Hand-over note: pistol-grip spot luminance meter

I have been with road-lighting inspectors and display test labs. They need a hand instrument that they aim by eye through a finder and that reads the brightness of a small spot in cd/m². Their procedures fix the spot at 1/3°.

**Reading**
- 0.01 to 5 million cd/m², within ±2%, at 0 to 40 °C.
- Sharp from 1 m to infinity.
- The finder shows exactly what is measured, whatever the distance, in a view at least 8° wide. It suits eyes from −2 to 0 dioptres.
- One finger takes the reading without upsetting the aim. The value shows in the finder, and at the side for a colleague.

**Carrying and power**
- Ready for use with its tripod plate, at any setting, it must fit a case compartment of 250 x 190 x 80 mm. 900 g at most with cells.
- Eight hours on cells from any shop, changed without tools, also on a tripod.

**It must mate with**
- 1/4-20 UNC tripod screws.
- Their quick-release heads: a dovetail 40 mm wide at the base, 34.5 mm at the neck, 4.6 mm high.
- Their M40.5 x 0.5 close-up lenses.
- Their USB Mini-B leads, with plug bodies of 10.6 x 8.5 mm.

**Rough handling**
- 50 N down on the lens, 50 N on the trigger, 1 N·m on the focus at its end stops, and a 70 N snatch on the carrying strap.
- Dusty sites, but no rain; no ingress rating is asked for.

**Business**
3,000 a year. This is a premium instrument: reading quality comes before cost. The maker builds optical instruments, with a small bench team that adjusts and calibrates each one by hand. Its tooling budget allows no more than two side slides in any mould.

## Design

**What the brief comes down to**

The spot, the finder and the detector must share one lens, and their alignment must survive a hand's squeeze. The worst handling case is 50 N on the lens at its furthest forward. The case compartment limits the focal length.

**Seeing and measuring the same spot**

1. *One objective for both paths.* A separate finder 26 mm from the lens would aim 26 mm off at 1 m, where the spot is only about 5 mm wide. A beam splitter would cure that, but each path would lose part of the light. I put a 45° polished steel mirror at the focal plane, with a hole in it. The hole passes the spot to the detector, and the mirror sends the rest to the finder, where the spot appears as a dark dot.

2. *Focal length 85 mm, F2.8.* The hole is 85 × tan 1/3° = 0.49 mm, so a stock 0.5 mm drill makes it. A 50 mm lens of the same speed needs a 0.29 mm hole and gathers only 35% of the light. A 135 mm lens makes the meter over 200 mm long even at infinity, against 190 allowed. Two bought f 165 achromats make the 85 mm.

3. *A fixed 2.8 mm stop behind the hole.* At 1 m, the light cone shared by the whole spot is about 3.0 mm wide there. The stop is narrower, so focusing does not change the reading.

4. *The finder runs 25 mm below the lens axis.* A second mirror turns the light aft. An erecting lens makes the image upright, beside the digits of a small LCD. The 19 x 13.6 mm mirror, seen at 45°, is 13.4 mm across, which gives 9° of view.

**Keeping the optics off the hand**

5. *A die-cast aluminium chassis, screwed to one shell only.* Seats moulded in the shells would be split between two pieces. Over 20 K, 85 mm of PC-ABS also grows about 0.13 mm, against 0.04 mm for aluminium. The chassis carries the objective and a milled block with both mirrors, the detector tube and the finder tube.

6. *PC-ABS shells, 2 mm thick, joined along a seam.* The openings for lens, eyepiece, trigger, lid, strap eye and tripod socket lie on the seam, so the shells need no slides. At the hood the seam steps 6 mm sideways, to run down the middle of the battery bay.

**Focusing in one turn of the wrist**

7. *A six-start thread of 27 mm lead.* It gives 9.75 mm in 130°; a 1 mm pitch would take almost ten turns. The aluminium lens cell runs in a brass sleeve. Damping grease and an O-ring hold the setting. The cell displaces about 12 cm³, so a 2 mm breather opens the chassis to the case.

**Power, controls and fittings**

8. *Two AA cells under the roof.* At 0.35 W, eight hours take 2.8 Wh. Two AA cells give roughly 4.8 Wh; two AAA cells give about 2.4 and fall short. In the grip, their door would lie under the palm.

9. *A trigger hinged at its top.* A spring returns it, with 2.9 N at the click (5.4 mm at 0.54 N/mm), and a rubber bumper works a tactile switch. At the tip it clicks at 2.9 N × 8.5/20.3 + 1.6 N × 15/20.3 = 2.4 N.

10. *Eleven keys and a 128 x 64 display on the side panel.* One silicone mat returns all the keys and seals behind them.

11. *A brass tripod socket, keyed between the shells.* The plate's screw draws the socket's nose onto a boss of the glass-filled nylon plate, so the shells are not clamped. The plate carries the dovetail.

**Making 3,000 a year**

- Injection moulded: shells, lid, tray, keys, slider, trigger and surround, strap eye, foot plate. They are cored from behind and drafted, with two slides at most.
- Compression moulded: key mat, grip strips, port cap, focus grip, foot pad.
- Die-cast, then turned, drilled and tapped: chassis.
- Turned: sleeve, cell, lens retainer and spacer, rings, tubes, eyepiece, sensor cover, tripod socket. Fits that must run true are cut in one chucking.
- Milled: mirror block, with both tube seats reamed in one set-up.
- Laser cut: window, legend strips, and the aperture mirror, whose hole is then drilled through a bush at 45°.
- Die-cut: LCD pad. Coiled: trigger spring.
- Etched and populated: three circuit boards.
- Bought: lenses, fold mirror, eye-response filter, displays, switches, contacts, carbon pills, O-rings, grommet, bumper cord, pin, screws.

**Order of assembly**

1. Stack doublets and spacer in the cell and screw in the retainer. Run the cell into the sleeve and fit the stop screw.
2. Add scale ring, drag ring, focus ring and grip. Screw the sleeve into the chassis.
3. Bolt on the mirror block and fit the mirrors, detector and finder. Set infinity on a collimator, with the rubber grip rolled back off the ring's set screws.
4. Screw this unit into the plain shell.
5. Load the display shell: port cap, keys, mat, LCD, main board, slider, grip board with trigger, tray, strips, strap eye, socket. Plug the leads with the halves side by side.
6. Close with six screws. Fit window, legends, cells, lid and foot plate. Calibrate.

**Check against the brief**

- Spot: met at infinity, 0.5/85 = 0.34°. Slightly missed up close: at 1 m the lens stands 8.8 mm further forward, which makes it 0.5/93.8 = 0.31°. Holding 1/3° throughout would take a new objective that focuses inside, so I ask the buyer: may the spot shrink to 0.31° at 1 m?
- Range, accuracy and temperature: to be tested. At 0.01 cd/m² the photodiode gives only a few hundredths of a picoamp, so ±2% needs a recent zero, and I expect to need a temperature table outside roughly 15 to 30 °C. The zero has to be taken in the dark, and the model has no shutter or lens cap for that yet.
- Focus to 1 m: met by the sum, to be checked with the first doublets. Setting infinity uses up an estimated 0.1 to 0.5 mm of the travel. A turn of 116° gives only 8.7 mm, which would leave about 1.02 to 1.06 m from the image plane. The focus therefore turns 130°: 27 × 130/360 = 9.75 mm covers the 8.8 mm for 1 m plus that 0.5 mm, with 0.45 mm to spare. The ring runs on a little past its 1 m mark, and the cell's tail is long enough to shade the breather even there.
- Finder shows what is measured: met at every distance, as the dark dot is the measuring hole itself.
- Finder view: met by the mirror's size, with 9° at infinity but only 13.4/93.8 = 8.2° at 1 m, a thin margin. It is soft toward the rim, and the digits hide its lower edge.
- Eyesight: met. Travel of 1.25 mm each way behind an f 25 lens gives ±2 dioptres about −1; glass variation still leaves −2.4 to +0.4.
- One-finger reading: to be tried with users. The click is light, but pulling on to the stop takes an estimated 7 N.
- Value in the finder and at the side: met, but above 9,999 cd/m² the finder's four digits blink and show thousands, with decimals: 12.34 stands for 12,340. Whole thousands would be up to 5% out near 10,000.
- Size: met. It is 223 high, 72.6 wide and 166.3 long, with the focus and the eyepiece right out, against 250, 80 and 190 mm.
- Mass: about 695 g estimated, to be weighed.
- Eight hours: to be tested. A 3.3 V converter may stop at about 1.1 V a cell, and cold cells give less, so the margin is smaller than the sum above shows. Near-flat cells may have to give over 150 mA at peaks.
- Cells without tools, also on a tripod: met, but the lid catch is a weak spot. Play may leave 0.5 of its 0.8 mm; check it on first mouldings, and give latch and rib a deeper bite if it slips.
- Tripod thread, dovetail and filter thread: met. The socket is 1/4-20 UNC, the dovetail 40 mm at the base, 34.5 mm at the neck and 4.6 mm high, and the focus ring's front M40.5 x 0.5. The USB opening is 11.2 x 9.1 mm, 0.3 mm clear of the plug on each side; the USB socket behind it is not drawn, and plugging in is to be tried.
- 50 N on the lens: to be tested. I estimate 23 MPa at the corner of the trigger opening; PC-ABS bears about 42 MPa briefly.
- 50 N on the trigger: to be tested. Prising it forward is different: its heel may yield at about 37 N. That falls short of 50 N, so the heel must be made thicker.
- 1 N·m on the focus: to be tested. Without friction it puts 2π/0.027 = 233 N on the M2 stop screw at the near stop, and on the focus ring's three set screws at infinity.
- 70 N on the strap: about 18 MPa in the eye's bridge, to be tested.
- Dust: lip, key mat, taped window and port cap keep most of it out, but the gaps round slider, trigger and lid have no seals; to be tested. Focusing also draws case air through the breather toward the aperture mirror, so the breather needs a dust filter, which is still to be designed.
- Two slides per mould: met. The foot plate takes two, for the flanks of its dovetail; trigger and surround take two each at most, for their pin holes. Cost: not costed.

Two more trade-offs. On its plate alone the meter tips at 5°, so it belongs in a hand or on a tripod. People will still set it down, and it can topple off a bench onto a foot, so a third legend strip, beside the display, reads "Lay down this side up"; the meter then rests on its plain side. Words alone do not stop a fall, so this stays open until fold-out feet have been worked out: the meter stands on the dovetail, whose 40 mm width is fixed. The filter is bonded in and cannot be changed by the user.

The model below has no objective that focuses inside, so the buyer's answer on the spot must be in before release.

design.py (build123d, millimetres) builds the pieces and their assembly, and ends with product, the parts list, where each made piece names the folder of its shop programs. Its other words: bodies: what moves as one, the first standing still; joins: how the copies of a body hold; joints: a tree, each at 0 in the pose drawn; holds_by: the pair that keeps a setting, or hand, or load; stops: copies that meet at the end of a range; followers: pushed along until they touch; springs: their two ends; cables: drawn only; order: each copy with the way it comes from, and how far; show: about six seconds of the product at work; bends: pressed aside as the other moves; yearly: how many are made in a year; spec: the ratings, loads, sizes and flows of such a product. Part 1 of 2:

FILE: design.py
"""Pistol-grip spot luminance meter: 85 mm F2.8 objective, 1/3 degree spot, reflex finder, two AA cells."""
import math
from functools import cache

from build123d import *


# ---- Body. Its frame: x aft from the head's front, y up from the grip's base, z from the grip's middle to the display side
FOOT = 9  # the foot plate lifts the base off the floor
WALL, REVEAL, LIP = 2, 0.4, 1.5  # the seam shows a gap; a lip behind it locates the halves
TOP, REAR, PANEL, PLAIN = 214, 108, 31.5, -39.5
HOOD_SEAM, HOOD_HALF = -6, {1: 34.5, -1: 30}  # side 1 carries the display; side -1 is plain
HEAD_LEVELS = {1: (0, 20.5, 28, PANEL), -1: (0, -28.5, -35.5, PLAIN)}
HEAD_ROWS = [  # corners (x, y, radius) at each level: seam, top of the belly, foot of the bevel, panel
    [(3, 211, 10), (REAR, 211, 14), (REAR, 124.5, 4), (84, 114, 30), (14.5, 122, 6), (3, 143, 40)],
    [(3.3, 210.7, 10), (107.4, 210.7, 14), (107.4, 126.5, 4), (84, 121.5, 40), (14.5, 123, 6), (3.3, 143.5, 40)],
    [(3.6, 210.5, 10), (107, 210.5, 14), (107, 128.5, 4), (84, 127, 80), (12.2, 128, 6), (3.6, 144, 40)],
    [(8, 208.5, 10), (104, 208.5, 12), (104, 131, 4), (84, 129.9, 100), (12, 130.5, 5), (5.5, 147, 40)]]
GRIP_HALF = 19
GRIP_ROWS = [  # down the front, round the base, up the back: (x, y) on the seam, then on the flat side
    (18, 130, 37, 130), (18.4, 116, 37.5, 116), (18.2, 101, 37, 101), (14.6, 84.6, 34, 84), (7.9, 68.4, 27.5, 67), (2.1, 51.9, 21.5, 51),
    (-2.7, 35.1, 17, 34), (-6.5, 18, 13, 18), (-7.2, 10, 12.5, 12), (-3.5, 4.2, 13.3, 8.5), (4, 1.2, 15, 6.8), (13, 0.4, 18, 6), (25, 0.3, 21, 6),
    (36, 0.4, 24, 6.3), (43, 1.5, 26.3, 7.5), (46.5, 6, 28, 10), (48.9, 12.3, 29.5, 14.5), (55, 28.8, 35.5, 30), (60.1, 45.6, 40.5, 47),
    (64.2, 62.6, 44.5, 64), (67.3, 79.8, 48, 81), (70, 92, 50.5, 95), (76, 103.5, 56, 108), (85, 114, 64, 119), (98, 127, 76, 131)]
HEAD_SCREWS, HEAD_BOSS = [(31, 204), (103, 195), (12, 137), (75, 125)], 9  # their bosses meet at this z
TALL_BOSSES, BELLY_BOSS = HEAD_SCREWS[:3], HEAD_SCREWS[3]  # tall bosses are cored to the wall by stepped pins, and take long screws
NOTCH_AT, NOTCH, NOTCH_Z = (BELLY_BOSS[0], BELLY_BOSS[1] - 3), (5, 6), -24  # it ends the lip of the belly's screw well blunt
PILOT, CLEAR = 2.15, 3.2  # holes for the 2.9 screws
GRIP_SCREWS, GRIP_BOARD_Z, BOARD_T = [(45, 104), (27, 32)], 4, 1.6  # they clamp the grip board too
BOARD_POSTS = [(34.5, 111.5), (33, 24)]  # screws here hold the grip board while the case is open
STRIPS, STRIP_R = [(2.1, 51.9, 162.4), (60.1, 45.6, -15.2)], 300  # middle and facing; the rear one as the front one
STRIP_LAYERS = [(70, 8, 0.9, -0.8), (69.8, 5, -0.8, -2.4), (70, 8, -2.4, -3.6)]  # cap, neck, foot: length, width, top, bottom
STUD_PITCH, STUD_ROWS = 2, 31
PORT, PORT_HOLE = (17, 19), (11.2, 9.1, 0.8)  # the hole passes a USB Mini-B plug, 10.6 x 8.5
CAP_D, CAP_TAIL, CAP_SINK, CAP_LIP, LIP_R, LIP_GAP = 14.5, (10, -3.7), 0.8, (-3.5, -5), 2.5, 0.6  # a nail gets under its lip
TETHER, BARB, BARB_L, SLACK, PULL_TAIL = 2, 3, 1.5, 5, 4.5  # pliers draw the barb in by its tail, which ends above the grip board
SOCKET_X, SOCKET_L, TRIPOD = 24.3, 6.5, 6.35  # tripod thread 1/4-20 UNC, ISO 1222
SOCKET_AF, SOCKET_NOSE, SOCKET_SEAT, SOLE_D = 19.05, 13, 3.2, 25  # its nose lies flush in a flat sole
EYE_AT, EYE_L = (90.5, 116.8, -66.4), 12  # strap eye: middle and facing
PLATE_X, PLATE_L, PLATE_W, DOVETAIL, DECK, SCREW_SEAT = 29, 56, 47, (40, 34.5, 4.6), 7.5, 3.5

# ---- Display and keys
WINDOW_AT, WINDOW, VIEW_AT, VIEW = (55.5, 182), (72.6, 40, 1), (51.3, 182), (57, 31)
LCD, LCD_Z = (66, 36, 3.3), 28.7
MAIN_Z = 24  # the main board's key side
MAIN_OUTLINE = [(9.5, 199.5), (98.5, 199.5), (98.5, 128.5), (16.5, 128.5), (16.5, 142), (9.5, 142)]
MAIN_SCREWS = [(13.5, 194), (94, 188), (13.5, 150), (43, 132), (72, 159.5), (95, 132)]
KEY_X, KEY_PITCH, KEY_ROWS, KEY = 42.6, 17, (150.6, 139.6), (13.6, 4.4)
LEGEND, LEGEND_RISE = (49.6, 4, 0.5), 5.4
LEGEND_SPOTS = [*[(KEY_X, y + LEGEND_RISE, 0) for y in KEY_ROWS], (97.4, 178, 90)]  # x, y and turn; the last reads "Lay down this side up"
NAV, NAV_R, NAV_CENTRE, SPOKE = (84, 144.7), (8, 12), 10.5, 2.4
KEY_PROUD, KEY_FLANGE, KEY_STROKE, KEY_PRELOAD, PLAY = 1.3, 0.8, 0.9, 0.25, 0.2
PILL = (3, 0.5)  # the contact under each dome
MAT_CLAMPED, VENT = 0.8, (1.2, 0.3)  # the mat is 1 thick; its air channels' width and depth
KEY_Z, PILL_Z = PANEL - WALL - KEY_FLANGE, KEY_STROKE + KEY_PRELOAD
KEY_SPOTS = [(KEY_X + i * KEY_PITCH, y) for y in KEY_ROWS for i in (-1, 0, 1)]
DOME_SPOTS = [*KEY_SPOTS, NAV, *[(NAV[0] + i * sum(NAV_R) / 2, NAV[1] + j * sum(NAV_R) / 2) for i, j in ((1, 0), (0, 1), (-1, 0), (0, -1))]]
SLIDER, POD_FLOOR, SLIDE, KNOB = (32, 121), 19.5, 2, (9, 5)
FLANGE, FORK_PLAY = (-7.5, 13, 8), 0.3  # the slider's front, rear and width: its long tail keeps it from cocking
POD, POWER_AT = (SLIDER[0] + SLIDE / 2, SLIDER[1]), (35.5, SLIDER[1])
POWER_BODY, POWER_LEVER, POWER_PINS, POWER_PEGS, POWER_HOLES = (8.6, 4.4, 4.5), (2, 1.5, 4), (-2, 0, 2), (-4.1, 4.1), (0.9, 1.5)
GRIP_OUTLINE = [(29, 126), (56, 126), (56, 75), (41, 11), (8, 11), (8, 35), (29, 85)]
LCD_HOLE, LCD_HOLE_D = (80, 182), 13  # it passes the LCD's plug, JST GH 8-way, 11.3 x 4.2
LCD_PAD, LCD_PAD_R = (48, 26, 2), 2
PLUGS = {"cells": (50.5, 121.5), "grip": (49, 112), "main": (57, 135), "sensor": (86, 170), "finder": (84, 134), "display": (68, 182)}

# ---- Trigger, about its pivot
PIVOT, PIN = (22.5, 116.5), (2, 16)
TRIGGER, TRIGGER_FACE = (12, 3.5, -20.3), [(-10.5, 5), (-9.2, -6.5), (-11.9, -21)]  # width, top, bottom; its hollow face
SURROUND, SURROUND_FACE = (17, 5.8, -29.3), [(-10.5, 7), (-5.6, -10), (-9, -31)]
TRIGGER_BACK, BACK_WALL, BACK_T, TAB = 2.1, 4, 1.5, (22, -4, -20)
POST_Y, SPRING_Y, SPRING_SEAT = -15, -8.5, -7
BUMPER, BUMPER_SEAT, BUMPER_FREE = (3, 10), -7.6, 3.6  # a rubber pin clicks the switch and takes up the rest of the stroke
SPRING = dict(wire=0.4, outer=4, active_coils=9, free_length=16, fitted_length=BACK_WALL - SPRING_SEAT)
PULL = math.degrees((BACK_WALL - TRIGGER_BACK) / -TRIGGER[2])
BUTTON_L, IDLE, CLICK = 5.85, 0.4, 0.25  # from the switch's pins to its button's tip; play before the button; its travel
TACT_AT = (PIVOT[0] + BUMPER_SEAT + BUMPER[1] + IDLE + BUTTON_L, PIVOT[1] + POST_Y)
TACT_PINS = [(0, -2.25, 1), (0, 2.25, 1), (2.5, -3.5, 1.3), (2.5, 3.5, 1.3)]  # x, y and hole

# ---- Battery bay: two AA cells, IEC LR6
LID_FRONT, LID_LOW, LID_HALF, TONGUE, TONGUE_L = 37, 202, 21, 1.5, 50
TRAY_AT, TRAY, TRAY_WALL, TRAY_FLANGE, CELL_PITCH = (68.5, 195), (58, 33.4, 14.4), 1.5, 48.4, 15.8
TRAY_TOP = TRAY_AT[1] + TRAY[2]
ROOF = TOP - WALL
CATCH_X, CATCH_RIB, CATCH_DEPTH, LATCH = 30.3, (1.2, 1.1), 0.8, (7, 1.1)  # a spring latch on the lid snaps up in front of a rib under the roof
CELL_D, CELL_L, BUTTON_H, CLIP_T = 14.3, 50.3, 1, 0.3

# ---- Optics. Their frame: z aft along the lens axis, x up. Turned outlines are (diameter, z) from front to rear
LENS_AXIS, FINDER_AXIS = (176, -8.5), (151, 0)
OFFSET = math.dist(LENS_AXIS, FINDER_AXIS)
FINDER_TURN = math.degrees(math.atan2(FINDER_AXIS[1] - LENS_AXIS[1], FINDER_AXIS[0] - LENS_AXIS[0]))
LEAD, STARTS, FOCUS_TURN, CELL_GROOVE, SLEEVE_GROOVE = 27, 6, 130, 2.5, 2.1  # square helicoid, right-handed
STROKE = LEAD * FOCUS_TURN / 360
RING_D, GRIP_BED, GRIP_FROM, GRIP_TO, SLEEVE_FRONT, SLEEVE_REAR = 49.5, 47.6, -31, -16, -20, 9
FILTER_THREAD = 40.5  # M40.5 x 0.5 for close-up lenses
RING_OUT = [(43.5, -36), (44.5, -35.5), (44.5, -33.5), (48.5, -33.5), (RING_D, -33), (RING_D, GRIP_FROM), (GRIP_BED, GRIP_FROM),
            (GRIP_BED, GRIP_TO), (RING_D, GRIP_TO), (RING_D, -6.5)]
RING_IN = [(41.3, -36), (FILTER_THREAD, -35.6), (FILTER_THREAD, -32), (40, -32), (40, SLEEVE_FRONT), (45.4, SLEEVE_FRONT), (45.4, -6.5)]
RING_SCREWS, RING_SCREW_Z = (0, 120, 240), -24.5
INDEX, INDEX_W, INDEX_L, MARK_DEPTH = 67, 0.8, 4, 0.3  # degrees from the top toward the display
DIAMONDS, DIAMOND_ROWS, DIAMOND_H = 64, 12, 0.55
SCALE_D, SCALE_SCREWS, SCALE_SCREW_Z = 58, (135, 225), -3.5
SCALE_OUT = [(55, -12.5), (SCALE_D, -11), (SCALE_D, -0.5)]
SCALE_IN = [(50.5, -12.5), (50.5, -6), (45.1, -6), (45.1, -0.5)]
TICKS, TICK_D, TICK_END = [INDEX - turn for turn in (0, 20, 34, 53, 72, 116)], 1.2, -8  # infinity, 5, 3, 2, 1.5 and 1 m
SLEEVE_OUT = [(45, SLEEVE_FRONT), (45, -18.7), (43.6, -18.7), (43.6, -17.2), (45, -17.2), (45, -0.5), (47, -0.5), (47, 3), (44, 3), (44, 4.5),
              (45, 4.5), (45, SLEEVE_REAR)]  # M45 x 0.75 at the rear
SPANNER_HOLES, SPANNER_PIN = (90, 270), (2, 1.2)  # in the sleeve's collar, for a hook spanner
SLEEVE_BORE, SLEEVE_ROOT, CELL_CREST, CELL_ROOT, CELL_HELIX = 40.3, 41.8, 41.6, 40.2, (-18, 8)
CELL_NOSE, CELL_TAIL, STOP_HEAD = 39.92, 39, 3.8
STOP_Z = SLEEVE_REAR + STROKE + STOP_HEAD / 2
CELL_END = STOP_Z + 2.9  # the tail still shades the breather at the near stop
CELL_OUT = [(CELL_NOSE, -28.5), (CELL_NOSE, CELL_HELIX[0]), (CELL_CREST, CELL_HELIX[0]), (CELL_CREST, CELL_HELIX[1]), (CELL_TAIL, CELL_HELIX[1]), (CELL_TAIL, CELL_END)]
GLASS_D, GLASS_EDGE, GLASS_AT, OPENING = 33, 5, (-26, -16.5), 30.6  # two doublets of f 165, 10 apart, make f 85
CELL_IN = [(36, -28.5), (36, -26), (36.2, -26), (36.2, -24.9), (33.1, -24.9), (33.1, -11.5), (31, -11.5), (31, CELL_END)]  # M36 x 0.5 at the front
SPACER_OUT = [(GLASS_D, GLASS_AT[0] + GLASS_EDGE), (GLASS_D, GLASS_AT[1])]
SPACER_IN = [(31, z) for _, z in SPACER_OUT]
# The retainer is drawn tight by its knurled rim, before the focus ring goes over it
RETAINER_KNURL = 0.8  # pitch, straight (DIN 82 RAA); its crests are skimmed to the rim's size, under the cell's nose
RETAINER_OUT = [(39.6, -32), (39.6, -29.4), (35.2, -29.4), (35.2, -27.9), (36, -27.9), (36, GLASS_AT[0])]
RETAINER_IN = [*[(38.2 - 1.4 * k, -32 + 0.6 * (k + end)) for k in range(5) for end in (0, 1)], (OPENING, -29), (OPENING, GLASS_AT[0])]  # steps trap glare
BLOCK_FRONT, FOCUS_Z, BLOCK_REAR, BLOCK_X, BLOCK_W = 52, 66, 80, (-14, 38), 25.4
CHASSIS_OUT = [(49.5, 3), (49.5, 25), (23, 43), (23, 44.6), (34, 45.2), (34, BLOCK_FRONT)]
CHASSIS_IN = [(45, 3), (45, 10.5), (44.2, 10.5), (44.2, 23.5), (42.4, 23.5), (18, 41.5), (17, BLOCK_FRONT)]  # its throat is the baffle
BREATHER_D, BREATHER_Z = 2, 12.5  # lets air in and out behind the cell as it is focused; the cell's tail shades it
WINGS = [[(20, 8), (32.5, 11), (32.5, 19), (20, 26)], [(-20, 8), (-32.5, 11), (-32.5, 19), (-27, 42), (-10, 42)]]
WING_T, WING_SCREWS = 3, [(28.5, 15), (-28.5, 15), (-23, 37.5)]
BLOCK_BOLTS, SENSOR_SEAT, FINDER_SEAT, LOCK_Z = [(-10, -9), (-10, 9)], 16, 12, 76.5
CROSS_BORE, FIELD_SEAT, FIELD_X = 17, 20.24, 9  # the field lens' seat is drilled 51/64
MIRROR, SPOT = (19, 13.6, 0.3), 0.5  # 85 x tan(1/3 degree), to a stock drill
MIRROR_PLAY, LOCK_FLAT = 0.1, (7, 4)  # a pocket centres the mirror; a flat for the set screw, at this radius and so wide, aims it at the finder
LIGHT_STOP = 2.8  # 0.2 inside the objective's cone at 1 m, so that focusing leaves the reading alone
RELAY_Z, FILTER_Z, FLANGE_Z, SENSOR_Z, FLANGE_D = 77.5, 82, 84, 91, 28
SENSOR_BOARD, SENSOR_SCREWS, SENSOR_LEAD, LEAD_PITCH = 27.5, [(0, -11), (0, 11)], (6.8, 0), 2
SENSOR_OUT = [(15.95, 58), (15.95, BLOCK_REAR), (19, BLOCK_REAR), (19, FLANGE_Z), (FLANGE_D, FLANGE_Z), (FLANGE_D, SENSOR_Z)]
SENSOR_IN = [(5, 58), (5, RELAY_Z - 0.5), (LIGHT_STOP, RELAY_Z - 0.5), (LIGHT_STOP, RELAY_Z), (6.1, RELAY_Z), (6.1, FILTER_Z), (10.1, FILTER_Z),
             (10.1, 88.5), (18, 88.5), (18, SENSOR_Z)]
COVER_D, COVER_END, COVER_WALL, GROMMET_HOLE, COVER_SCREWS, COVER_SCREW_Z = 30, 99, 1, 4, (135, 225), 86.3  # it shuts out light and hum
COVER_OUT = [(COVER_D, FLANGE_Z), (COVER_D, COVER_END)]
COVER_IN = [(FLANGE_D + 0.1, FLANGE_Z), (FLANGE_D + 0.1, COVER_END - COVER_WALL), (GROMMET_HOLE, COVER_END - COVER_WALL), (GROMMET_HOLE, COVER_END)]
# A field lens at each image leads the rays of a 9 degree field through the erector and the eye lens: 3 x, eye 15 behind the glass
# The digits lie in the erector's image; at mid travel the eye lens sees both 0.6 inside its focus, at -1 dioptre
ERECTOR_Z, DIGITS_Z, COLLECTOR_Z, EYE_LENS_Z = 74, 91.9, 93.5, 113.5
DIGITS, DIGITS_R = (6, 2.2, 9), 2.5  # the finder LCD stands in a slot of the tube, up to this far below the axis
DIGITS_SLOT = (DIGITS[0] + 0.2, DIGITS[1] + 0.2)
DIOPTRE, DIOPTRE_TRAVEL = 1, 1.25  # pitch, and travel each way: -3 to +1 dioptres
FINDER_OUT = [(11.95, 73), (11.95, BLOCK_REAR), (17.4, BLOCK_REAR), (17.4, 96), (16, 96), (16, 97.5), (17.4, 97.5), (17.4, 98.5), (14.6, 98.5),
              (14.6, 100), (16, 100), (16, 105.5)]  # M16 x 1 at the rear
FINDER_IN = [(5.3, 73), (5.3, ERECTOR_Z), (6.1, ERECTOR_Z), (6.1, 79), (10, 79), (10, 84), (11.2, 84), (11.2, COLLECTOR_Z),
             (12.1, COLLECTOR_Z), (12.1, 105.5)]
NECK_D, KNURL = 19.4, (110.5, 118)  # the eyepiece's rim is knurled between these z
SKIRT_Z, COLLAR_Z, RIM_Z = 94.7, 104.4, 119.3  # its skirt clears the finder LCD, its collar is the outer stop, its rim guards the glass
EYEPIECE_OUT = [(21, SKIRT_Z), (21, 102.5), (24, 102.5), (24, COLLAR_Z), (NECK_D, COLLAR_Z), (NECK_D, REAR + DIOPTRE_TRAVEL), (26, REAR + DIOPTRE_TRAVEL),
                (26, RIM_Z - 0.5), (25, RIM_Z)]
EYEPIECE_IN = [(17.8, SKIRT_Z), (17.8, 100), (16, 100), (16, 106), (16.2, 106), (16.2, 107.5), (11.7, 107.5), (11.7, EYE_LENS_Z), (12.6, EYE_LENS_Z),
               (12.6, RIM_Z - 1.5), (15, RIM_Z - 1.5), (18, RIM_Z)]

# ---- Where the frames lie
BASE = (Align.CENTER, Align.CENTER, Align.MIN)
BODY = Location(Plane((0, 0, FOOT), (0, 1, 0), (1, 0, 0)))
AFT = Location(Plane.YZ)  # z aft and x up, within the body
UP = Rot(-90, 0, 0)  # z up and x aft, within the body
LENS = BODY * Pos(0, *LENS_AXIS) * AFT
BLOCK = LENS * Rot(0, 0, FINDER_TURN)
FINDER = BLOCK * Pos(OFFSET, 0, 0)
SLANT = Location(Plane((0, 0, FOCUS_Z), (1, 0, 1), (1, 0, -1)))  # both mirrors lie at 45 degrees
SPOT_AT = Pos(0, 0, MIRROR[2]) * Rot(0, -45, 0)  # the aperture runs along the lens axis
MAIN = BODY * Pos(0, 0, MAIN_Z) * Rot(180, 0, 0)
BAY = BODY * Pos(*TRAY_AT, HOOD_SEAM) * UP
HINGE = BODY * Pos(*PIVOT)
DOWN = 180 - FINDER_TURN  # the angle at which the block's frame points to the floor
PLATE = Pos(0, PLATE_X) * Rot(0, 0, 90)


def on_seam(x, y, facing):
    """A place on the seam: z out of the body, x along the seam."""
    return Pos(x, y) * Rot(0, 0, facing - 90) * UP


def radial(angle, radius, z):
    """A place on a ring: z points away from the axis."""
    return Rot(0, 0, angle) * Pos(radius, 0, z) * Rot(0, 90, 0)


# ---- Features; each works on the part that is being built
def block(x0, x1, y0, y1, tip, root, radius=0, draft=0.5, mode=Mode.ADD):
    """A rib, pad or pocket of these sizes at z = tip, which widens by its draft toward z = root."""
    grow = abs(root - tip) * math.tan(math.radians(draft))
    with BuildPart() as feature:
        with BuildSketch(Plane(((x0 + x1) / 2, (y0 + y1) / 2, root), (1, 0, 0), (0, 0, tip - root))):
            Rectangle(x1 - x0 + 2 * grow, y1 - y0 + 2 * grow)
        extrude(amount=abs(root - tip), taper=draft)
        if radius:
            fillet(feature.edges().group_by(Axis.Z)[1], radius)
    add(feature.part, mode=mode)


def posts(spots, d, tip, root, draft=0.5, mode=Mode.ADD):
    """Round bosses or holes of diameter d at z = tip, which widen toward z = root."""
    high = abs(root - tip)
    with Locations(*[Plane((x, y, root), z_dir=(0, 0, tip - root)) for x, y in spots]):
        Cone(d / 2 + high * math.tan(math.radians(draft)), d / 2, high, align=BASE, mode=mode)


def bores(places, d, depth, mode=Mode.SUBTRACT):
    """Plain holes that go in from each place."""
    with Locations(*places):
        Cylinder(d / 2, depth, align=(Align.CENTER, Align.CENTER, Align.MAX), mode=mode)


def turned(outside, inside=None):
    """The body of revolution between two outlines."""
    inside = inside or [(0, outside[0][1]), (0, outside[-1][1])]
    with BuildSketch(Plane.XZ) as section:
        Polygon(*[(d / 2, z) for d, z in [*outside, *inside[::-1]]])
    revolve(section.sketch, Axis.Z)

def helicoid(minor, major, ridge, z0, z1, mode):
    """The focusing thread from z0 to z1: a core with square ridges of that width."""
    span, step = 360 * ridge / LEAD, 360 / STARTS
    with BuildSketch() as section:
        with BuildLine():
            arcs = [CenterArc((0, 0), d / 2, k * step + start, size)
                    for k in range(STARTS) for d, start, size in ((major, 0, span), (minor, span, step - span))]
            for k, arc in enumerate(arcs):
                Line(arcs[k - 1] @ 1, arc @ 0)
        make_face()
    twisted = Solid.extrude_linear_with_rotation(section.face(), (0, 0, 0), (0, 0, z1 - z0), 360 * (z1 - z0) / LEAD)
    add(Pos(0, 0, z0) * Rot(0, 0, 360 * z0 / LEAD - span / 2) * twisted, mode=mode)


def outline(corners, inset=0, z=0):
    with BuildSketch(Plane.XY.offset(z)) as face:
        with BuildLine():
            FilletPolyline(*[c[:2] for c in corners], radius=[c[2] for c in corners], close=True)
        make_face()
        if inset:
            offset(amount=-inset)
    return face.sketch


def rounded(length, width, radius):
    with BuildSketch() as plan:
        RectangleRounded(length, width, radius)
    return plan.sketch

def tongue_plan(x, width, top, bottom, radius, grow=0):
    """The trigger's outline seen from the front: nearly square above, round below."""
    half = width / 2 + grow
    corners = [(top + grow, -half, 1.5 + grow), (top + grow, half, 1.5 + grow), (bottom - grow, half, radius + grow), (bottom - grow, -half, radius + grow)]
    return Pos(x, 0) * AFT * outline(corners)


def ahead_of(points, shift=0):
    """All that lies in front of a hollow face."""
    arc = [(x + shift, y) for x, y in points]
    with BuildPart() as cutter:
        with BuildSketch():
            with BuildLine():
                ThreePointArc(*arc)
                Polyline(arc[2], (-30, arc[2][1]), (-30, arc[0][1]), arc[0])
            make_face()
        extrude(amount=15, both=True)
    return cutter.part


# ---- The body's form: a crowned hood over the head, and the grip
def hood_section(reach, inset, z):
    drop, back = 0.025 * reach + 0.001 * reach**2, 0.025 * reach
    return outline([(back, 210.7 - drop, 7), (17, TOP - drop, 60), (113 - back, TOP - drop, 18), (113 - back, 171, 8), (100, 154, 8),
                    (100, 131 + drop, 4), (7 + back, 126.5 + 1.3 * drop, 3), (back, 141 + drop, 50)], inset, z)


def grip_section(angle, inset, z):
    rise, fall = math.sin(angle), 1 - math.cos(angle)
    points = []
    for k, (x, y, x_flat, y_flat) in enumerate(GRIP_ROWS):
        before, after = GRIP_ROWS[max(k - 1, 0)], GRIP_ROWS[min(k + 1, len(GRIP_ROWS) - 1)]
        inward = Vector(before[1] - after[1], after[0] - before[0]).normalized()
        point = Vector(x + (x_flat - x) * (0.03 * rise + 0.97 * fall), y + (y_flat - y) * (0.1 * rise + 0.9 * fall**1.6), z)
        points.append(point + inward * inset * (1 - fall**2))
    steps = [0, *[math.dist(a[:2], b[:2]) for a, b in zip(GRIP_ROWS, GRIP_ROWS[1:])]]
    curve = Edge.make_spline(points, parameters=[sum(steps[:k + 1]) for k in range(len(steps))])
    return Face(Wire([curve, Edge.make_line(points[-1], points[0])]))


@cache
def hood(side, inset):
    with BuildPart() as half:
        reaches = (0, 15, HOOD_HALF[side] - inset)
        loft([hood_section(reach, inset, HOOD_SEAM + side * reach) for reach in reaches])
        if not inset:
            fillet(half.faces().sort_by(Axis.Z)[-(side > 0)].edges(), 1.2)
    return half.part


@cache
def form(side, inset):
    """Half the body, inset from its skin. An inset half runs on straight past the seam."""
    with BuildPart() as head:
        levels = [z - side * inset * share for z, share in zip(HEAD_LEVELS[side], (0, 0.4, 0.3, 1))]
        loft([outline(row, inset * share, z) for row, z, share in zip(HEAD_ROWS, levels, (1, 1, 1, 0.5))], ruled=True)
        if not inset:
            fillet(head.faces().sort_by(Axis.Z)[-(side > 0)].edges(), 3)
    with BuildPart() as grip:
        angles = [math.radians(a) for a in (0, 15, 30, 45, 60, 75, 88)]
        loft([grip_section(a, inset, side * (GRIP_HALF - inset) * math.sin(a)) for a in angles])
    with BuildPart() as half:
        add([hood(side, inset), head.part, grip.part])
        if inset:
            sections = [hood_section(0, inset, HOOD_SEAM), outline(HEAD_ROWS[0], inset), grip_section(0, inset, 0)]
            add([extrude(section, 20, (0, 0, -side), mode=Mode.PRIVATE) for section in sections])
    return half.part


def seam_band(outer, inner, z0, z1, step_inset=-0.1):
    """A band along the seam between two insets; it steps across with the seam, at the hood's outline."""
    with BuildSketch() as band:
        for inset, mode in ((outer, Mode.ADD), (inner, Mode.SUBTRACT)):
            add(hood_section(0, inset, 0) + outline(HEAD_ROWS[0], inset) + grip_section(0, inset, 0), mode=mode)
    step = hood_section(0, step_inset, 0)
    faces = [*(Pos(0, 0, HOOD_SEAM + z0) * (band.sketch & step)).faces(), *(Pos(0, 0, z0) * (band.sketch - step)).faces()]
    return [extrude(face, z1 - z0, (0, 0, 1), mode=Mode.PRIVATE) for face in faces]


def lid_opening(gap):
    with BuildPart() as opening:
        for side in (1, -1):
            block(LID_FRONT + gap, 130, LID_LOW + gap, 230, HOOD_SEAM + side * (LID_HALF - gap), HOOD_SEAM, draft=0.6)
        ends = [e for e in opening.edges() if abs(e.center().Z - HOOD_SEAM) > LID_HALF - 1 and e.center().X < LID_FRONT + 1]
        fillet(ends, 3 - gap)
        with Locations((TRAY_AT[0], TRAY_TOP, HOOD_SEAM)):  # it spares the shelves, which hold the tray sideways while the lid is off
            Box(TRAY[0] + 3 * WALL, TRAY[2], TRAY_FLANGE, align=(Align.CENTER, Align.MAX, Align.CENTER), mode=Mode.SUBTRACT)
    return opening.part


def strip_blank():
    with BuildPart() as strip:
        for length, width, top, bottom in STRIP_LAYERS:
            with BuildPart() as layer:
                with Locations(Pos(0, 0, -STRIP_R) * UP):
                    Cylinder(STRIP_R + top, 10)
                    Cylinder(STRIP_R + bottom, 10, mode=Mode.SUBTRACT)
                with BuildSketch():
                    SlotOverall(length, width)
                extrude(amount=10, both=True, mode=Mode.INTERSECT)
    return strip.part


def eye_blank(inset=0):
    with BuildPart() as eye:
        with BuildSketch(Plane.YZ):
            Polygon((0, -4.6), (8, -4.6), (8, -3.1), (5.5, -3.1), (5.5, -1.5), (8, -1.5), (8, 1), (5.5, 4.2), (0, 4.2))
            mirror(about=Plane.YZ)
            if inset:
                offset(amount=-inset, kind=Kind.INTERSECTION)
        extrude(amount=EYE_L / 2 - inset, both=True, taper=1)
    return eye.part


def seam_fittings(side):
    """What both shells carry along their seam: battery shelf, lid catch, trigger ribs and socket pocket."""
    far, x0, x1 = side * 42, TRAY_AT[0] - TRAY[0] / 2, TRAY_AT[0] + TRAY[0] / 2
    shelf, bed = HOOD_SEAM + side * (TRAY[1] / 2 + PLAY), TRAY_TOP - TRAY_WALL - 0.15
    block(x0 - 1.5, x1 + 1.5, bed - 1.2, bed, shelf, far)
    for x in (x0 - 1.5, x1 + 0.3):
        block(x, x + 1.2, bed - 1, TRAY_TOP - 0.3, shelf, far)
    block(CATCH_X, CATCH_X + CATCH_RIB[0], ROOF - CATCH_RIB[1], ROOF + 0.3, HOOD_SEAM + side * (LIP + PLAY), HOOD_SEAM + side * 24)
    for x, thick in ((BACK_WALL - 1.3, 1.2), (BACK_WALL + BACK_T + 0.1, 1.6)):  # the rear rib bears the finger
        block(PIVOT[0] + x, PIVOT[0] + x + thick, PIVOT[1] + TAB[2], PIVOT[1] + TAB[1], side * (SURROUND[0] / 2 + PLAY), side * 20)
    flat = SOCKET_AF / 2
    block(SOCKET_X - flat - WALL, SOCKET_X + flat + WALL, -1, SOCKET_L + 1.7, side * (LIP + PLAY), side * 20)
    block(SOCKET_X - flat, SOCKET_X + flat, SOCKET_SEAT + 0.1, SOCKET_L + 0.05, side * 20, 0, mode=Mode.SUBTRACT)


def sole(side):
    """Half of the flat on which the grip stands."""
    with BuildPart() as pad:
        block(SOCKET_X - SOLE_D, SOCKET_X + SOLE_D, 0.12, WALL, side * (SOLE_D / 2 + 1), 0)
        bores([Pos(SOCKET_X, WALL + 1) * UP], SOLE_D, 2 * WALL, Mode.INTERSECT)
    return pad.part


def seam_openings():
    """What both shells leave open along their seam."""
    bores([Pos(5, *LENS_AXIS) * AFT], 48, 8, Mode.ADD)
    bores([Pos(REAR + 2, *FINDER_AXIS) * AFT], NECK_D + 1.6, 6, Mode.ADD)
    add(lid_opening(0))
    for side in (1, -1):
        block(TRAY_AT[0] + TRAY[0] / 2, 120, TRAY_TOP - 0.5, TRAY_TOP + 1.5, HOOD_SEAM + side * (LID_HALF + TONGUE + 0.1), HOOD_SEAM)
    extrude(Pos(*PIVOT) * tongue_plan(TRIGGER_BACK, *SURROUND, 6, 0.1), -20, mode=Mode.ADD)
    add([on_seam(*place) * strip_blank() for place in STRIPS])
    add(on_seam(*EYE_AT) * eye_blank())
    bores([Pos(SOCKET_X, SOCKET_SEAT + 1) * UP], SOCKET_NOSE + 0.2, 6, Mode.ADD)


def oblong_plan(grow):
    return rounded(KEY[0] + 2 * grow, KEY[1] + 2 * grow, 1 + grow).face()


def centre_plan(grow):
    return Face(Wire.make_circle(NAV_CENTRE / 2 + grow))


def arc_plan(grow):
    """Outline of the arc key that lies at +x."""
    with BuildSketch() as ring:
        Circle(NAV_R[1] + grow)
        Circle(NAV_R[0] - grow, mode=Mode.SUBTRACT)
        for angle in (45, -45):
            Rectangle(40, SPOKE - 2 * grow, rotation=angle, mode=Mode.SUBTRACT)
        fillet(ring.vertices(), 0.8 + grow)
    return ring.faces().sort_by(Axis.X)[-1]


def cap_plan(grow):
    with BuildSketch() as plan:
        with BuildLine():
            head, tail, lean = CAP_D / 2 + grow, 3.5 + grow, math.degrees(math.atan2(CAP_TAIL[1], CAP_TAIL[0]))
            open_by = math.degrees(math.acos((head - tail) / math.hypot(*CAP_TAIL)))
            big = CenterArc((0, 0), head, lean + open_by, 360 - 2 * open_by)
            small = CenterArc(CAP_TAIL, tail, lean - open_by, 2 * open_by)
            Line(big @ 1, small @ 0)
            Line(small @ 1, big @ 0)
        make_face()
    return plan.sketch


def port_plan(grow):
    return rounded(PORT_HOLE[0] + 2 * grow, PORT_HOLE[1] + 2 * grow, max(PORT_HOLE[2] + grow, 0.5))


def around(centre, size, grow=0):
    return centre[0] - size[0] / 2 - grow, centre[0] + size[0] / 2 + grow, centre[1] - size[1] / 2 - grow, centre[1] + size[1] / 2 + grow


# ---- Shells and lid
def make_display_shell():
    inner = PANEL - WALL
    with BuildPart() as pod:
        block(*around((POD[0], POD[1] + 2.4), (21, 16)), 27, 6, radius=3, draft=2.5)
        split(bisect_by=Plane((*POD, 23), z_dir=(0, -0.35, 1)), keep=Keep.BOTTOM)
    with BuildPart() as inside:
        seam_fittings(1)
        posts(HEAD_SCREWS, 5.6, HEAD_BOSS, PANEL)
        posts(GRIP_SCREWS, 6, GRIP_BOARD_Z + BOARD_T, GRIP_HALF)
        posts(BOARD_POSTS, 4.6, GRIP_BOARD_Z + BOARD_T, GRIP_HALF)
        posts(MAIN_SCREWS, 4.6, MAIN_Z, PANEL)
        block(*around(VIEW_AT, LCD, 1.4), MAIN_Z + 1.5, PANEL)
        block(*around(VIEW_AT, LCD, PLAY), LCD_Z, MAIN_Z, mode=Mode.SUBTRACT)
        block(*around(WINDOW_AT, WINDOW, 0.8), LCD_Z, PANEL, radius=4)
        for y in (KEY_ROWS[0] + LEGEND_RISE, KEY_ROWS[1] + LEGEND_RISE, KEY_ROWS[1] - 5):  # these ribs clamp the key mat
            block(*around((KEY_X, y), (LEGEND[0], 1.2)), MAIN_Z + MAT_CLAMPED, PANEL)
        posts([(NAV[0] + i * 11, NAV[1] + j * 11) for i, j in ((1, 1), (-1, -1))], 2, MAIN_Z + MAT_CLAMPED, PANEL)
        block(*around(POD, (24, 12.6)), POD_FLOOR - WALL, PANEL)
        add(form(1, WALL / 2), mode=Mode.INTERSECT)
    with BuildPart() as guards:
        for y in KEY_ROWS:
            for i in (-1.5, -0.5, 0.5, 1.5):
                block(*around((KEY_X + i * KEY_PITCH, y), (1.5, 5)), PANEL + 1.6, PANEL - 0.5, radius=0.7, draft=6)
        for angle in (45, 135, 225, 315):
            extrude(Pos(*NAV, PANEL - 0.5) * Rot(0, 0, angle) * Pos(sum(NAV_R) / 2, 0) * rounded(4.6, 1.8, 0.8), 1.7, taper=8)
    with BuildPart() as cuts:
        seam_openings()
        block(*around(WINDOW_AT, WINDOW, PLAY), PANEL - WINDOW[2], PANEL + 1, radius=4 + PLAY)
        block(*around(VIEW_AT, VIEW), LCD_Z - 0.5, PANEL)
        for y in KEY_ROWS:
            block(*around((KEY_X, y + LEGEND_RISE), LEGEND, PLAY), PANEL - LEGEND[2], PANEL + 1, radius=1.2 + PLAY)
        block(*around(LEGEND_SPOTS[-1], (LEGEND[1], LEGEND[0]), PLAY), PANEL - LEGEND[2], PANEL + 1, radius=1.2 + PLAY)
        keys = [*[Pos(*spot) * oblong_plan(PLAY) for spot in KEY_SPOTS], Pos(*NAV) * centre_plan(PLAY),
                *[Pos(*NAV) * Rot(0, 0, 90 * k) * arc_plan(PLAY) for k in range(4)]]
        extrude([Pos(0, 0, inner - 0.5) * face for face in keys], WALL + 1, (0, 0, 1))
        block(*around(POD, (17.6, 8)), POD_FLOOR, PANEL, radius=1.5, draft=3)
        with Locations((*POD, POD_FLOOR - 1)):
            Box(KNOB[0] + SLIDE + FORK_PLAY, KNOB[1] + 2 * PLAY, 4)  # its ends take the thumb's force
        with BuildSketch(Plane((*PORT, GRIP_HALF - CAP_SINK))):
            add(cap_plan(PLAY))
            with Locations(CAP_LIP):
                Circle(LIP_R + 0.8)
        extrude(amount=2)
        extrude(Pos(*PORT, GRIP_HALF) * port_plan(0), -4)
        bores([Pos(PORT[0] + CAP_TAIL[0], PORT[1] + CAP_TAIL[1], GRIP_HALF)], TETHER + PLAY, 4, Mode.ADD)
        posts(TALL_BOSSES, CLEAR - 0.1, HEAD_BOSS + 8, HEAD_BOSS - 1)
        posts(TALL_BOSSES, PILOT, inner - 0.3, HEAD_BOSS + 7)
        posts([BELLY_BOSS], PILOT, HEAD_BOSS + 12.5, HEAD_BOSS - 1)
        posts(GRIP_SCREWS, PILOT, GRIP_HALF - WALL, GRIP_BOARD_Z)
        posts(BOARD_POSTS, 1.6, GRIP_HALF - WALL - 0.2, GRIP_BOARD_Z)
        posts(MAIN_SCREWS, 1.7, inner + 0.2, MAIN_Z - 1)
    with BuildPart() as shell:
        add([form(1, 0), pod.part, guards.part, sole(1)])
        add(form(1, WALL), mode=Mode.SUBTRACT)
        front, rear, width = FLANGE
        block(SLIDER[0] + front - 0.8, SLIDER[0] + rear + SLIDE + 0.8, POD[1] - width / 2 - 0.4, POD[1] + width / 2 + 0.4,
              POD_FLOOR - WALL, 0, mode=Mode.SUBTRACT)
        add(seam_band(-1, WALL + 0.3, -1, REVEAL), mode=Mode.SUBTRACT)
        add([inside.part, *seam_band(1, WALL - 0.1, -LIP, REVEAL, 0.5)])
        add(cuts.part, mode=Mode.SUBTRACT)
    return shell.part


def wells(grow):
    """The plain shell's screw wells: their outside, or with grow = 0 their bore."""
    posts(HEAD_SCREWS, 6 + 2 * grow, HEAD_BOSS - WALL * (not grow), PLAIN - 1)
    posts(GRIP_SCREWS, 6 + 2 * grow, GRIP_BOARD_Z - WALL * (not grow), -GRIP_HALF - 1)


def make_plain_shell():
    seats, seat_z = [(z, LENS_AXIS[0] + x) for x, z in WING_SCREWS], LENS_AXIS[1] - WING_T / 2
    with BuildPart() as inside:
        seam_fittings(-1)
        wells(1.3)
        posts(seats, 5.8, seat_z, PLAIN)
        for x, y in seats:  # ribs brace the chassis' bosses against a knock on the lens
            block(x - 5, x + 9, y - 0.6, y + 0.6, seat_z - 2, PLAIN)
            block(x - 0.6, x + 0.6, *sorted((y, y + math.copysign(9, y - LENS_AXIS[0]))), seat_z - 3, PLAIN)
        add(form(-1, WALL / 2), mode=Mode.INTERSECT)
    with BuildPart() as cuts:
        seam_openings()
        wells(0)
        block(*around(NOTCH_AT, NOTCH), NOTCH_Z, PLAIN)
        bores([Pos(*spot, HEAD_BOSS + 1) for spot in HEAD_SCREWS], CLEAR, 4, Mode.ADD)
        bores([Pos(*spot, GRIP_BOARD_Z + 1) for spot in GRIP_SCREWS], CLEAR, 4, Mode.ADD)
        posts(seats, CLEAR - 0.2, seat_z - 13, seat_z + 1)
        posts(seats, PILOT, PLAIN + WALL - 0.2, seat_z - 12)
    with BuildPart() as shell:
        add([form(-1, 0), sole(-1)])
        add(form(-1, WALL), mode=Mode.SUBTRACT)
        extrude(hood_section(0, -0.1, HOOD_SEAM), 8, (0, 0, 1), mode=Mode.SUBTRACT)
        add(seam_band(0.9, WALL + 0.3, -LIP, 1), mode=Mode.SUBTRACT)
        add(inside.part)
        add(cuts.part, mode=Mode.SUBTRACT)
    return shell.part


def make_lid():
    front = TRAY_AT[0] - TRAY[0] / 2
    with BuildPart() as rails:
        with BuildSketch(Plane.YZ.offset(front + 2.5)):
            for side in (1, -1):
                rail = [(0.1, -1.6), (2.2, -1.6), (2.2, -0.15), (1.3, -0.15), (1.3, TONGUE - 0.1), (0.1, TONGUE - 0.1)]
                Polygon(*[(TRAY_TOP + up, HOOD_SEAM + side * (LID_HALF + out)) for up, out in rail[::side]])
        extrude(amount=TONGUE_L, dir=(1, 0, 0))
        chamfer(rails.edges().group_by(Axis.X)[-1].group_by(Axis.Y)[0], 0.6)
    with BuildPart() as latch:  # ramps of 30 degrees in and 35 out; a thumb on the lid presses it away from the rib
        root, top = LID_FRONT + PLAY, ROOF - CATCH_RIB[1] - 0.15
        crest, low = top + 0.15 + CATCH_DEPTH, top - LATCH[1]
        with BuildSketch(Plane.XY.offset(HOOD_SEAM)):
            Polygon((CATCH_X - 3.9, low), (root + 1.3, low), (root + 1.4, ROOF + 0.5), (root, ROOF + 0.5), (root, top), (CATCH_X + 0.1, top),
                    (CATCH_X - 1.25, crest), (CATCH_X - 1.75, crest), (CATCH_X - 3.9, crest - 1.25))
        extrude(amount=LATCH[0] / 2, both=True)
    with BuildPart() as lid:
        add([hood(1, 0), hood(-1, 0)])
        add([hood(1, WALL), hood(-1, WALL)], mode=Mode.SUBTRACT)
        add(lid_opening(PLAY), mode=Mode.INTERSECT)
        add([rails.part, latch.part])
        with Locations(Pos(LID_FRONT + 9, TOP, HOOD_SEAM)):  # thumb dimple, with three ridges
            with Locations((0, 24.3)):
                Sphere(25, rotation=(0, 90, 0), mode=Mode.SUBTRACT)
            with Locations(*[(x, -0.6) for x in (-2, 0, 2)]):
                Box(0.8, 1, 6)
    return lid.part


def make_tray():
    length, width, high = TRAY
    with BuildPart() as tray:
        block(*around((0, 0), (length - 0.25, width - 0.25)), 0, high, radius=2)
        block(*around((0, 0), (length, TRAY_FLANGE)), high, high - TRAY_WALL)
        for side in (1, -1):  # rims that keep it down under the shells' top
            block(*around((0, side * (TRAY_FLANGE / 2 - 0.75)), (length - 9, 1.3)), high + 1.2, high - 0.5)
        block(*around((0, 0), (length - 0.25, width - 0.25), -TRAY_WALL), TRAY_WALL, high + 0.1, radius=0.6, mode=Mode.SUBTRACT)
        block(*around((0, 0), (36, 1.2)), 7, 1)
    return tray.part


# ---- Display side
def make_window():
    with BuildPart() as window:
        extrude(rounded(*WINDOW[:2], 4), WINDOW[2])
    return window.part


def make_legend_strip():
    with BuildPart() as strip:
        extrude(rounded(*LEGEND[:2], 1.2), LEGEND[2])
    return strip.part


def make_lcd_pad():
    with BuildPart() as pad:
        extrude(rounded(*LCD_PAD[:2], LCD_PAD_R), LCD_PAD[2])
    return pad.part


def key(plan, edge, pockets):
    """A key cap over its flange, which lies on z = 0; plan(grow) is its outline. It is cored beside the dome's plunger."""
    with BuildPart() as part:
        loft([Pos(0, 0, KEY_FLANGE) * plan(0), Pos(0, 0, KEY_FLANGE + WALL + KEY_PROUD) * plan(-0.06)])
        fillet(part.faces().sort_by(Axis.Z)[-1].edges(), edge)
        extrude(plan(0.8), KEY_FLANGE, (0, 0, 1))
        extrude(pockets, KEY_FLANGE + WALL, (0, 0, 1), taper=1, mode=Mode.SUBTRACT)
    return part.part


def make_oblong_key():
    return key(oblong_plan, 0.8, [Pos(side * 3.7, 0) * rounded(3.8, 2.2, 0.6).face() for side in (1, -1)])


def make_arc_key():
    return key(arc_plan, 0.6, [Rot(0, 0, side * 21) * Pos(sum(NAV_R) / 2, 0) * rounded(1.6, 3.6, 0.6).face() for side in (1, -1)])


def make_centre_key():
    return key(centre_plan, 1, [Face(Wire.make_circle(NAV_CENTRE / 2 - 1.3), [Wire.make_circle(1.6)])])

def make_key_mat():
    top, foot = KEY_Z - MAIN_Z + KEY_PRELOAD, PILL_Z + PILL[1]  # each plunger presses its key against the panel
    with BuildPart() as dome:
        turned([(8.4, 0), (8.4, 1), (8, 1), (4, 3.2), (3.8, top)],
               [(7, 0), (6.8, 0.9), (3.8, 2.55), (PILL[0] + 0.1, 2.55), (PILL[0], foot), (0, foot), (0, top)])
    with BuildPart() as mat:
        with BuildSketch():
            add(outline([(17, 129, 1), (91, 129, 1), (91, 136, 1), (98.5, 136, 1), (98.5, 156, 1), (92, 160, 1), (79, 160, 1),
                         (76, 164, 1), (68, 164, 1), (64, 158, 1), (17, 158, 1)]))
            with Locations(*MAIN_SCREWS[3:5]):  # two bosses locate it
                Circle(2.4, mode=Mode.SUBTRACT)
            with Locations(*DOME_SPOTS):
                Circle(4, mode=Mode.SUBTRACT)
        extrude(amount=1)
        with Locations(*DOME_SPOTS):
            add(dome.part)
        with BuildSketch():  # channels let the air out of the domes
            with Locations(*[(KEY_X - 6, y) for y in KEY_ROWS], (NAV[0] + 6, NAV[1])):
                Rectangle(2 * KEY_PITCH + 8, VENT[0])
            with Locations((NAV[0], NAV[1] - 6)):
                Rectangle(VENT[0], 28)
        extrude(amount=VENT[1], mode=Mode.SUBTRACT)
    return mat.part


def board(corners, holes):
    with BuildPart() as laminate:
        with BuildSketch() as plan:
            Polygon(*corners)
            fillet(plan.vertices(), 1.5)
            for x, y, d in holes:
                with Locations((x, y)):
                    Circle(d / 2, mode=Mode.SUBTRACT)
        extrude(amount=BOARD_T, dir=(0, 0, 1))
    return laminate.part


MAIN_HOLES = [*[(x, y, 2.5) for x, y in MAIN_SCREWS], (*LCD_HOLE, LCD_HOLE_D)]
GRIP_HOLES = [*[(x, y, CLEAR) for x, y in GRIP_SCREWS], *[(x, y, 2.4) for x, y in BOARD_POSTS]]
SENSOR_HOLES = [(x, y, 2.2) for x, y in SENSOR_SCREWS]


def make_main_board():  # it lies face down, its parts toward the optics
    return board([(x, -y) for x, y in MAIN_OUTLINE], [(x, -y, d) for x, y, d in MAIN_HOLES])


def make_grip_board():
    power = [(POWER_AT[0] + x, POWER_AT[1], d) for row, d in zip((POWER_PINS, POWER_PEGS), POWER_HOLES) for x in row]
    return board(GRIP_OUTLINE, GRIP_HOLES + power + [(TACT_AT[0] + x, TACT_AT[1] + y, d) for x, y, d in TACT_PINS])


def make_sensor_board():
    with BuildPart() as laminate:
        Cylinder(SENSOR_BOARD / 2, BOARD_T, align=BASE)
        for x, y, d in SENSOR_HOLES:
            bores([Pos(x, y, BOARD_T)], d, BOARD_T)
    return laminate.part


def make_slider():  # z = 0 is the back of its flange
    fork = POWER_AT[0] - SLIDE / 2 - SLIDER[0]
    with BuildPart() as slider:
        block(*FLANGE[:2], -FLANGE[2] / 2, FLANGE[2] / 2, 1.2, 0, radius=1)
        block(*around((0, 0), KNOB, -0.03), 3.9, 1.2, radius=0.5)
        block(*around((0, 0), (3.6, KNOB[1] - 0.4)), 7.4, 3.9, radius=1, draft=2)
        fillet(slider.faces().sort_by(Axis.Z)[-1].edges(), 0.8)
        for side in (1, -1):
            block(*around((fork + side * (POWER_LEVER[0] + FORK_PLAY + 2) / 2, 0), (2, 6)), -5.8, 0)
        chamfer(slider.edges().group_by(Axis.Z)[0].filter_by(Axis.Y).sort_by(Axis.X)[1:3], 0.9)  # leads the lever in
        block(*around((fork, 0), (4.3, 1)), -1.7, 0)  # a web ties the fork's prongs above the lever
        block(-3.3, -1, -1.2, 1.2, 2.7, 0, mode=Mode.SUBTRACT)
    return slider.part


# ---- Grip
def make_trigger():
    with BuildPart() as hollow:
        extrude(tongue_plan(TRIGGER_BACK, *TRIGGER, 4.6, -1.4), -14, taper=1)
        add(ahead_of(TRIGGER_FACE, 1.6), mode=Mode.SUBTRACT)
    with BuildPart() as pegs:  # along x: the bumper's socket, the spring's seat and peg, the heel
        mouth = BUMPER_SEAT + BUMPER[1] - BUMPER_FREE
        posts([(POST_Y, 0)], BUMPER[0] + 2.2, mouth, -9.4)
        posts([(POST_Y, 0)], BUMPER[0] + 0.1, BUMPER_SEAT, mouth, mode=Mode.SUBTRACT)  # unsqueezed, the cord keeps its length
        posts([(SPRING_Y, 0)], 4.6, SPRING_SEAT, -8.5)
        posts([(SPRING_Y, 0)], 2.8, SPRING_SEAT + 2.5, SPRING_SEAT)
        block(TRIGGER[1] - 1.3, TRIGGER[1] - 0.1, -4.9, 4.9, BACK_WALL, TRIGGER_BACK)
        for side in (1, -1):  # the heel runs on round the corners, down the side walls
            block(0.8, TRIGGER[1] - 1, *sorted((side * 4.7, side * 5.8)), BACK_WALL, TRIGGER_BACK)
    with BuildPart() as trigger:
        extrude(tongue_plan(TRIGGER_BACK, *TRIGGER, 4.6), -16, taper=1)
        add(ahead_of(TRIGGER_FACE), mode=Mode.SUBTRACT)
        fillet(trigger.faces().sort_by(Axis.X)[0].edges(), 1.2)
        add(hollow.part, mode=Mode.SUBTRACT)
        add(AFT * pegs.part)
        Cylinder(PIN[0] / 2 + 0.1, 20, mode=Mode.SUBTRACT)
    return trigger.part


def make_surround():
    back = BACK_WALL + BACK_T
    with BuildPart() as rear:  # along x: the tabs that key it between the shells, the spring's peg
        block(TAB[2], TAB[1], -TAB[0] / 2, TAB[0] / 2, back, BACK_WALL)
        posts([(SPRING_Y, 0)], 2.8, BACK_WALL - 2.5, BACK_WALL)
    with BuildPart() as cored:
        block(SURROUND[2] + 2, TRIGGER[2] - 2.7, -4.5, 4.5, -4.5, back, radius=1.8, draft=1)
        bores([Pos(POST_Y, 0, back)], 4.2, BACK_T, Mode.ADD)
    with BuildPart() as surround:
        extrude(tongue_plan(BACK_WALL, *SURROUND, 6), -16, taper=0.6)
        add(ahead_of(SURROUND_FACE), mode=Mode.SUBTRACT)
        fillet(surround.faces().sort_by(Axis.X)[0].edges(), 0.6)
        extrude(tongue_plan(BACK_WALL, *SURROUND, 6), BACK_T)
        extrude(tongue_plan(BACK_WALL - 16, TRIGGER[0], TRIGGER[1] + 0.2, TRIGGER[2] - 0.6, 4.6, 0.45), 16, taper=0.6, mode=Mode.SUBTRACT)
        add(AFT * rear.part)
        add(AFT * cored.part, mode=Mode.SUBTRACT)
        Cylinder(PIN[0] / 2 + 0.05, 20, mode=Mode.SUBTRACT)
    return surround.part


def make_trigger_spring():
    with BuildPart() as spring:
        ends = (0, SPRING["fitted_length"])
        turned([(SPRING["outer"], z) for z in ends], [(SPRING["outer"] - 2 * SPRING["wire"], z) for z in ends])
    return spring.part


def make_grip_strip():
    with BuildPart() as strip:
        add(strip_blank())
        with Locations(*[Pos(0, j * STUD_PITCH, -STRIP_R) * Rot(0, math.degrees((i - STUD_ROWS // 2) * STUD_PITCH / STRIP_R), 0)
                         * Pos(0, 0, STRIP_R + STRIP_LAYERS[0][2] - 0.1) for i in range(STUD_ROWS) for j in (-1, 0, 1)]):
            Cone(0.8, 0.45, 0.55, align=BASE)
    return strip.part


def make_strap_eye():
    with BuildPart() as eye:
        add(eye_blank(PLAY / 2))
        with BuildSketch(Plane.YZ.offset(EYE_L / 2)) as slot:
            with Locations((0, 0.8)):
                RectangleRounded(8, 3.8, 1.2)
        extrude(slot.sketch, -EYE_L, taper=1, mode=Mode.SUBTRACT)
    return eye.part


def make_port_cap():  # z = 0 is its seat
    ledge = CAP_SINK - WALL
    with BuildPart() as cap:
        extrude(cap_plan(0), 1.4)
        fillet(cap.faces().sort_by(Axis.Z)[-1].edges(), 0.6)
        turned([(CAP_D - 1.4, 1), (CAP_D - 2.2, 2.1)], [(0, 1), (0, 1.7), (CAP_D - 5, 1.7), (CAP_D - 3.6, 2.1)])  # a dished button
        with Locations((*CAP_LIP, LIP_GAP)):
            Cylinder(LIP_R, 1.3 - LIP_GAP, align=BASE)
        plug = ((0.05, 0), (0.05, ledge - 0.1), (0.35, ledge - 0.5), (-0.4, ledge - 1.4))  # its bead snaps behind the wall
        loft([Pos(0, 0, z) * port_plan(grow) for grow, z in plug], ruled=True)
        extrude(port_plan(-1.1), ledge - 2, (0, 0, 1), mode=Mode.SUBTRACT)
        with BuildPart(mode=Mode.PRIVATE) as tether:
            barb = ledge - SLACK
            tip = barb - BARB_L - PULL_TAIL
            turned([(1.4, tip), (TETHER, tip + 0.6), (TETHER, barb - BARB_L), (BARB, barb - 0.3), (BARB, barb), (TETHER, barb), (TETHER, 0)])
        add(Pos(*CAP_TAIL) * tether.part)
    return cap.part


def make_tripod_socket():
    with BuildPart() as socket:
        with BuildSketch(Plane.XY.offset(SOCKET_SEAT)):
            RegularPolygon(SOCKET_AF / 2, 6, major_radius=False)
        extrude(amount=SOCKET_L - SOCKET_SEAT)
        Cylinder(SOCKET_NOSE / 2, SOCKET_L, align=BASE)
        bores([Pos(0, 0, SOCKET_L)], TRIPOD, SOCKET_L)
    return socket.part


def plate_plan(inset, z):
    x, y = PLATE_L / 2, PLATE_W / 2
    return outline([(x, 4.5 - y, 8), (x, y - 4.5, 8), (0, y + 0.9, 90), (-x, y - 4.5, 8), (-x, 4.5 - y, 8), (0, -y - 0.9, 90)], inset, z)


TRIPOD_AT = (SOCKET_X - PLATE_X, 0)
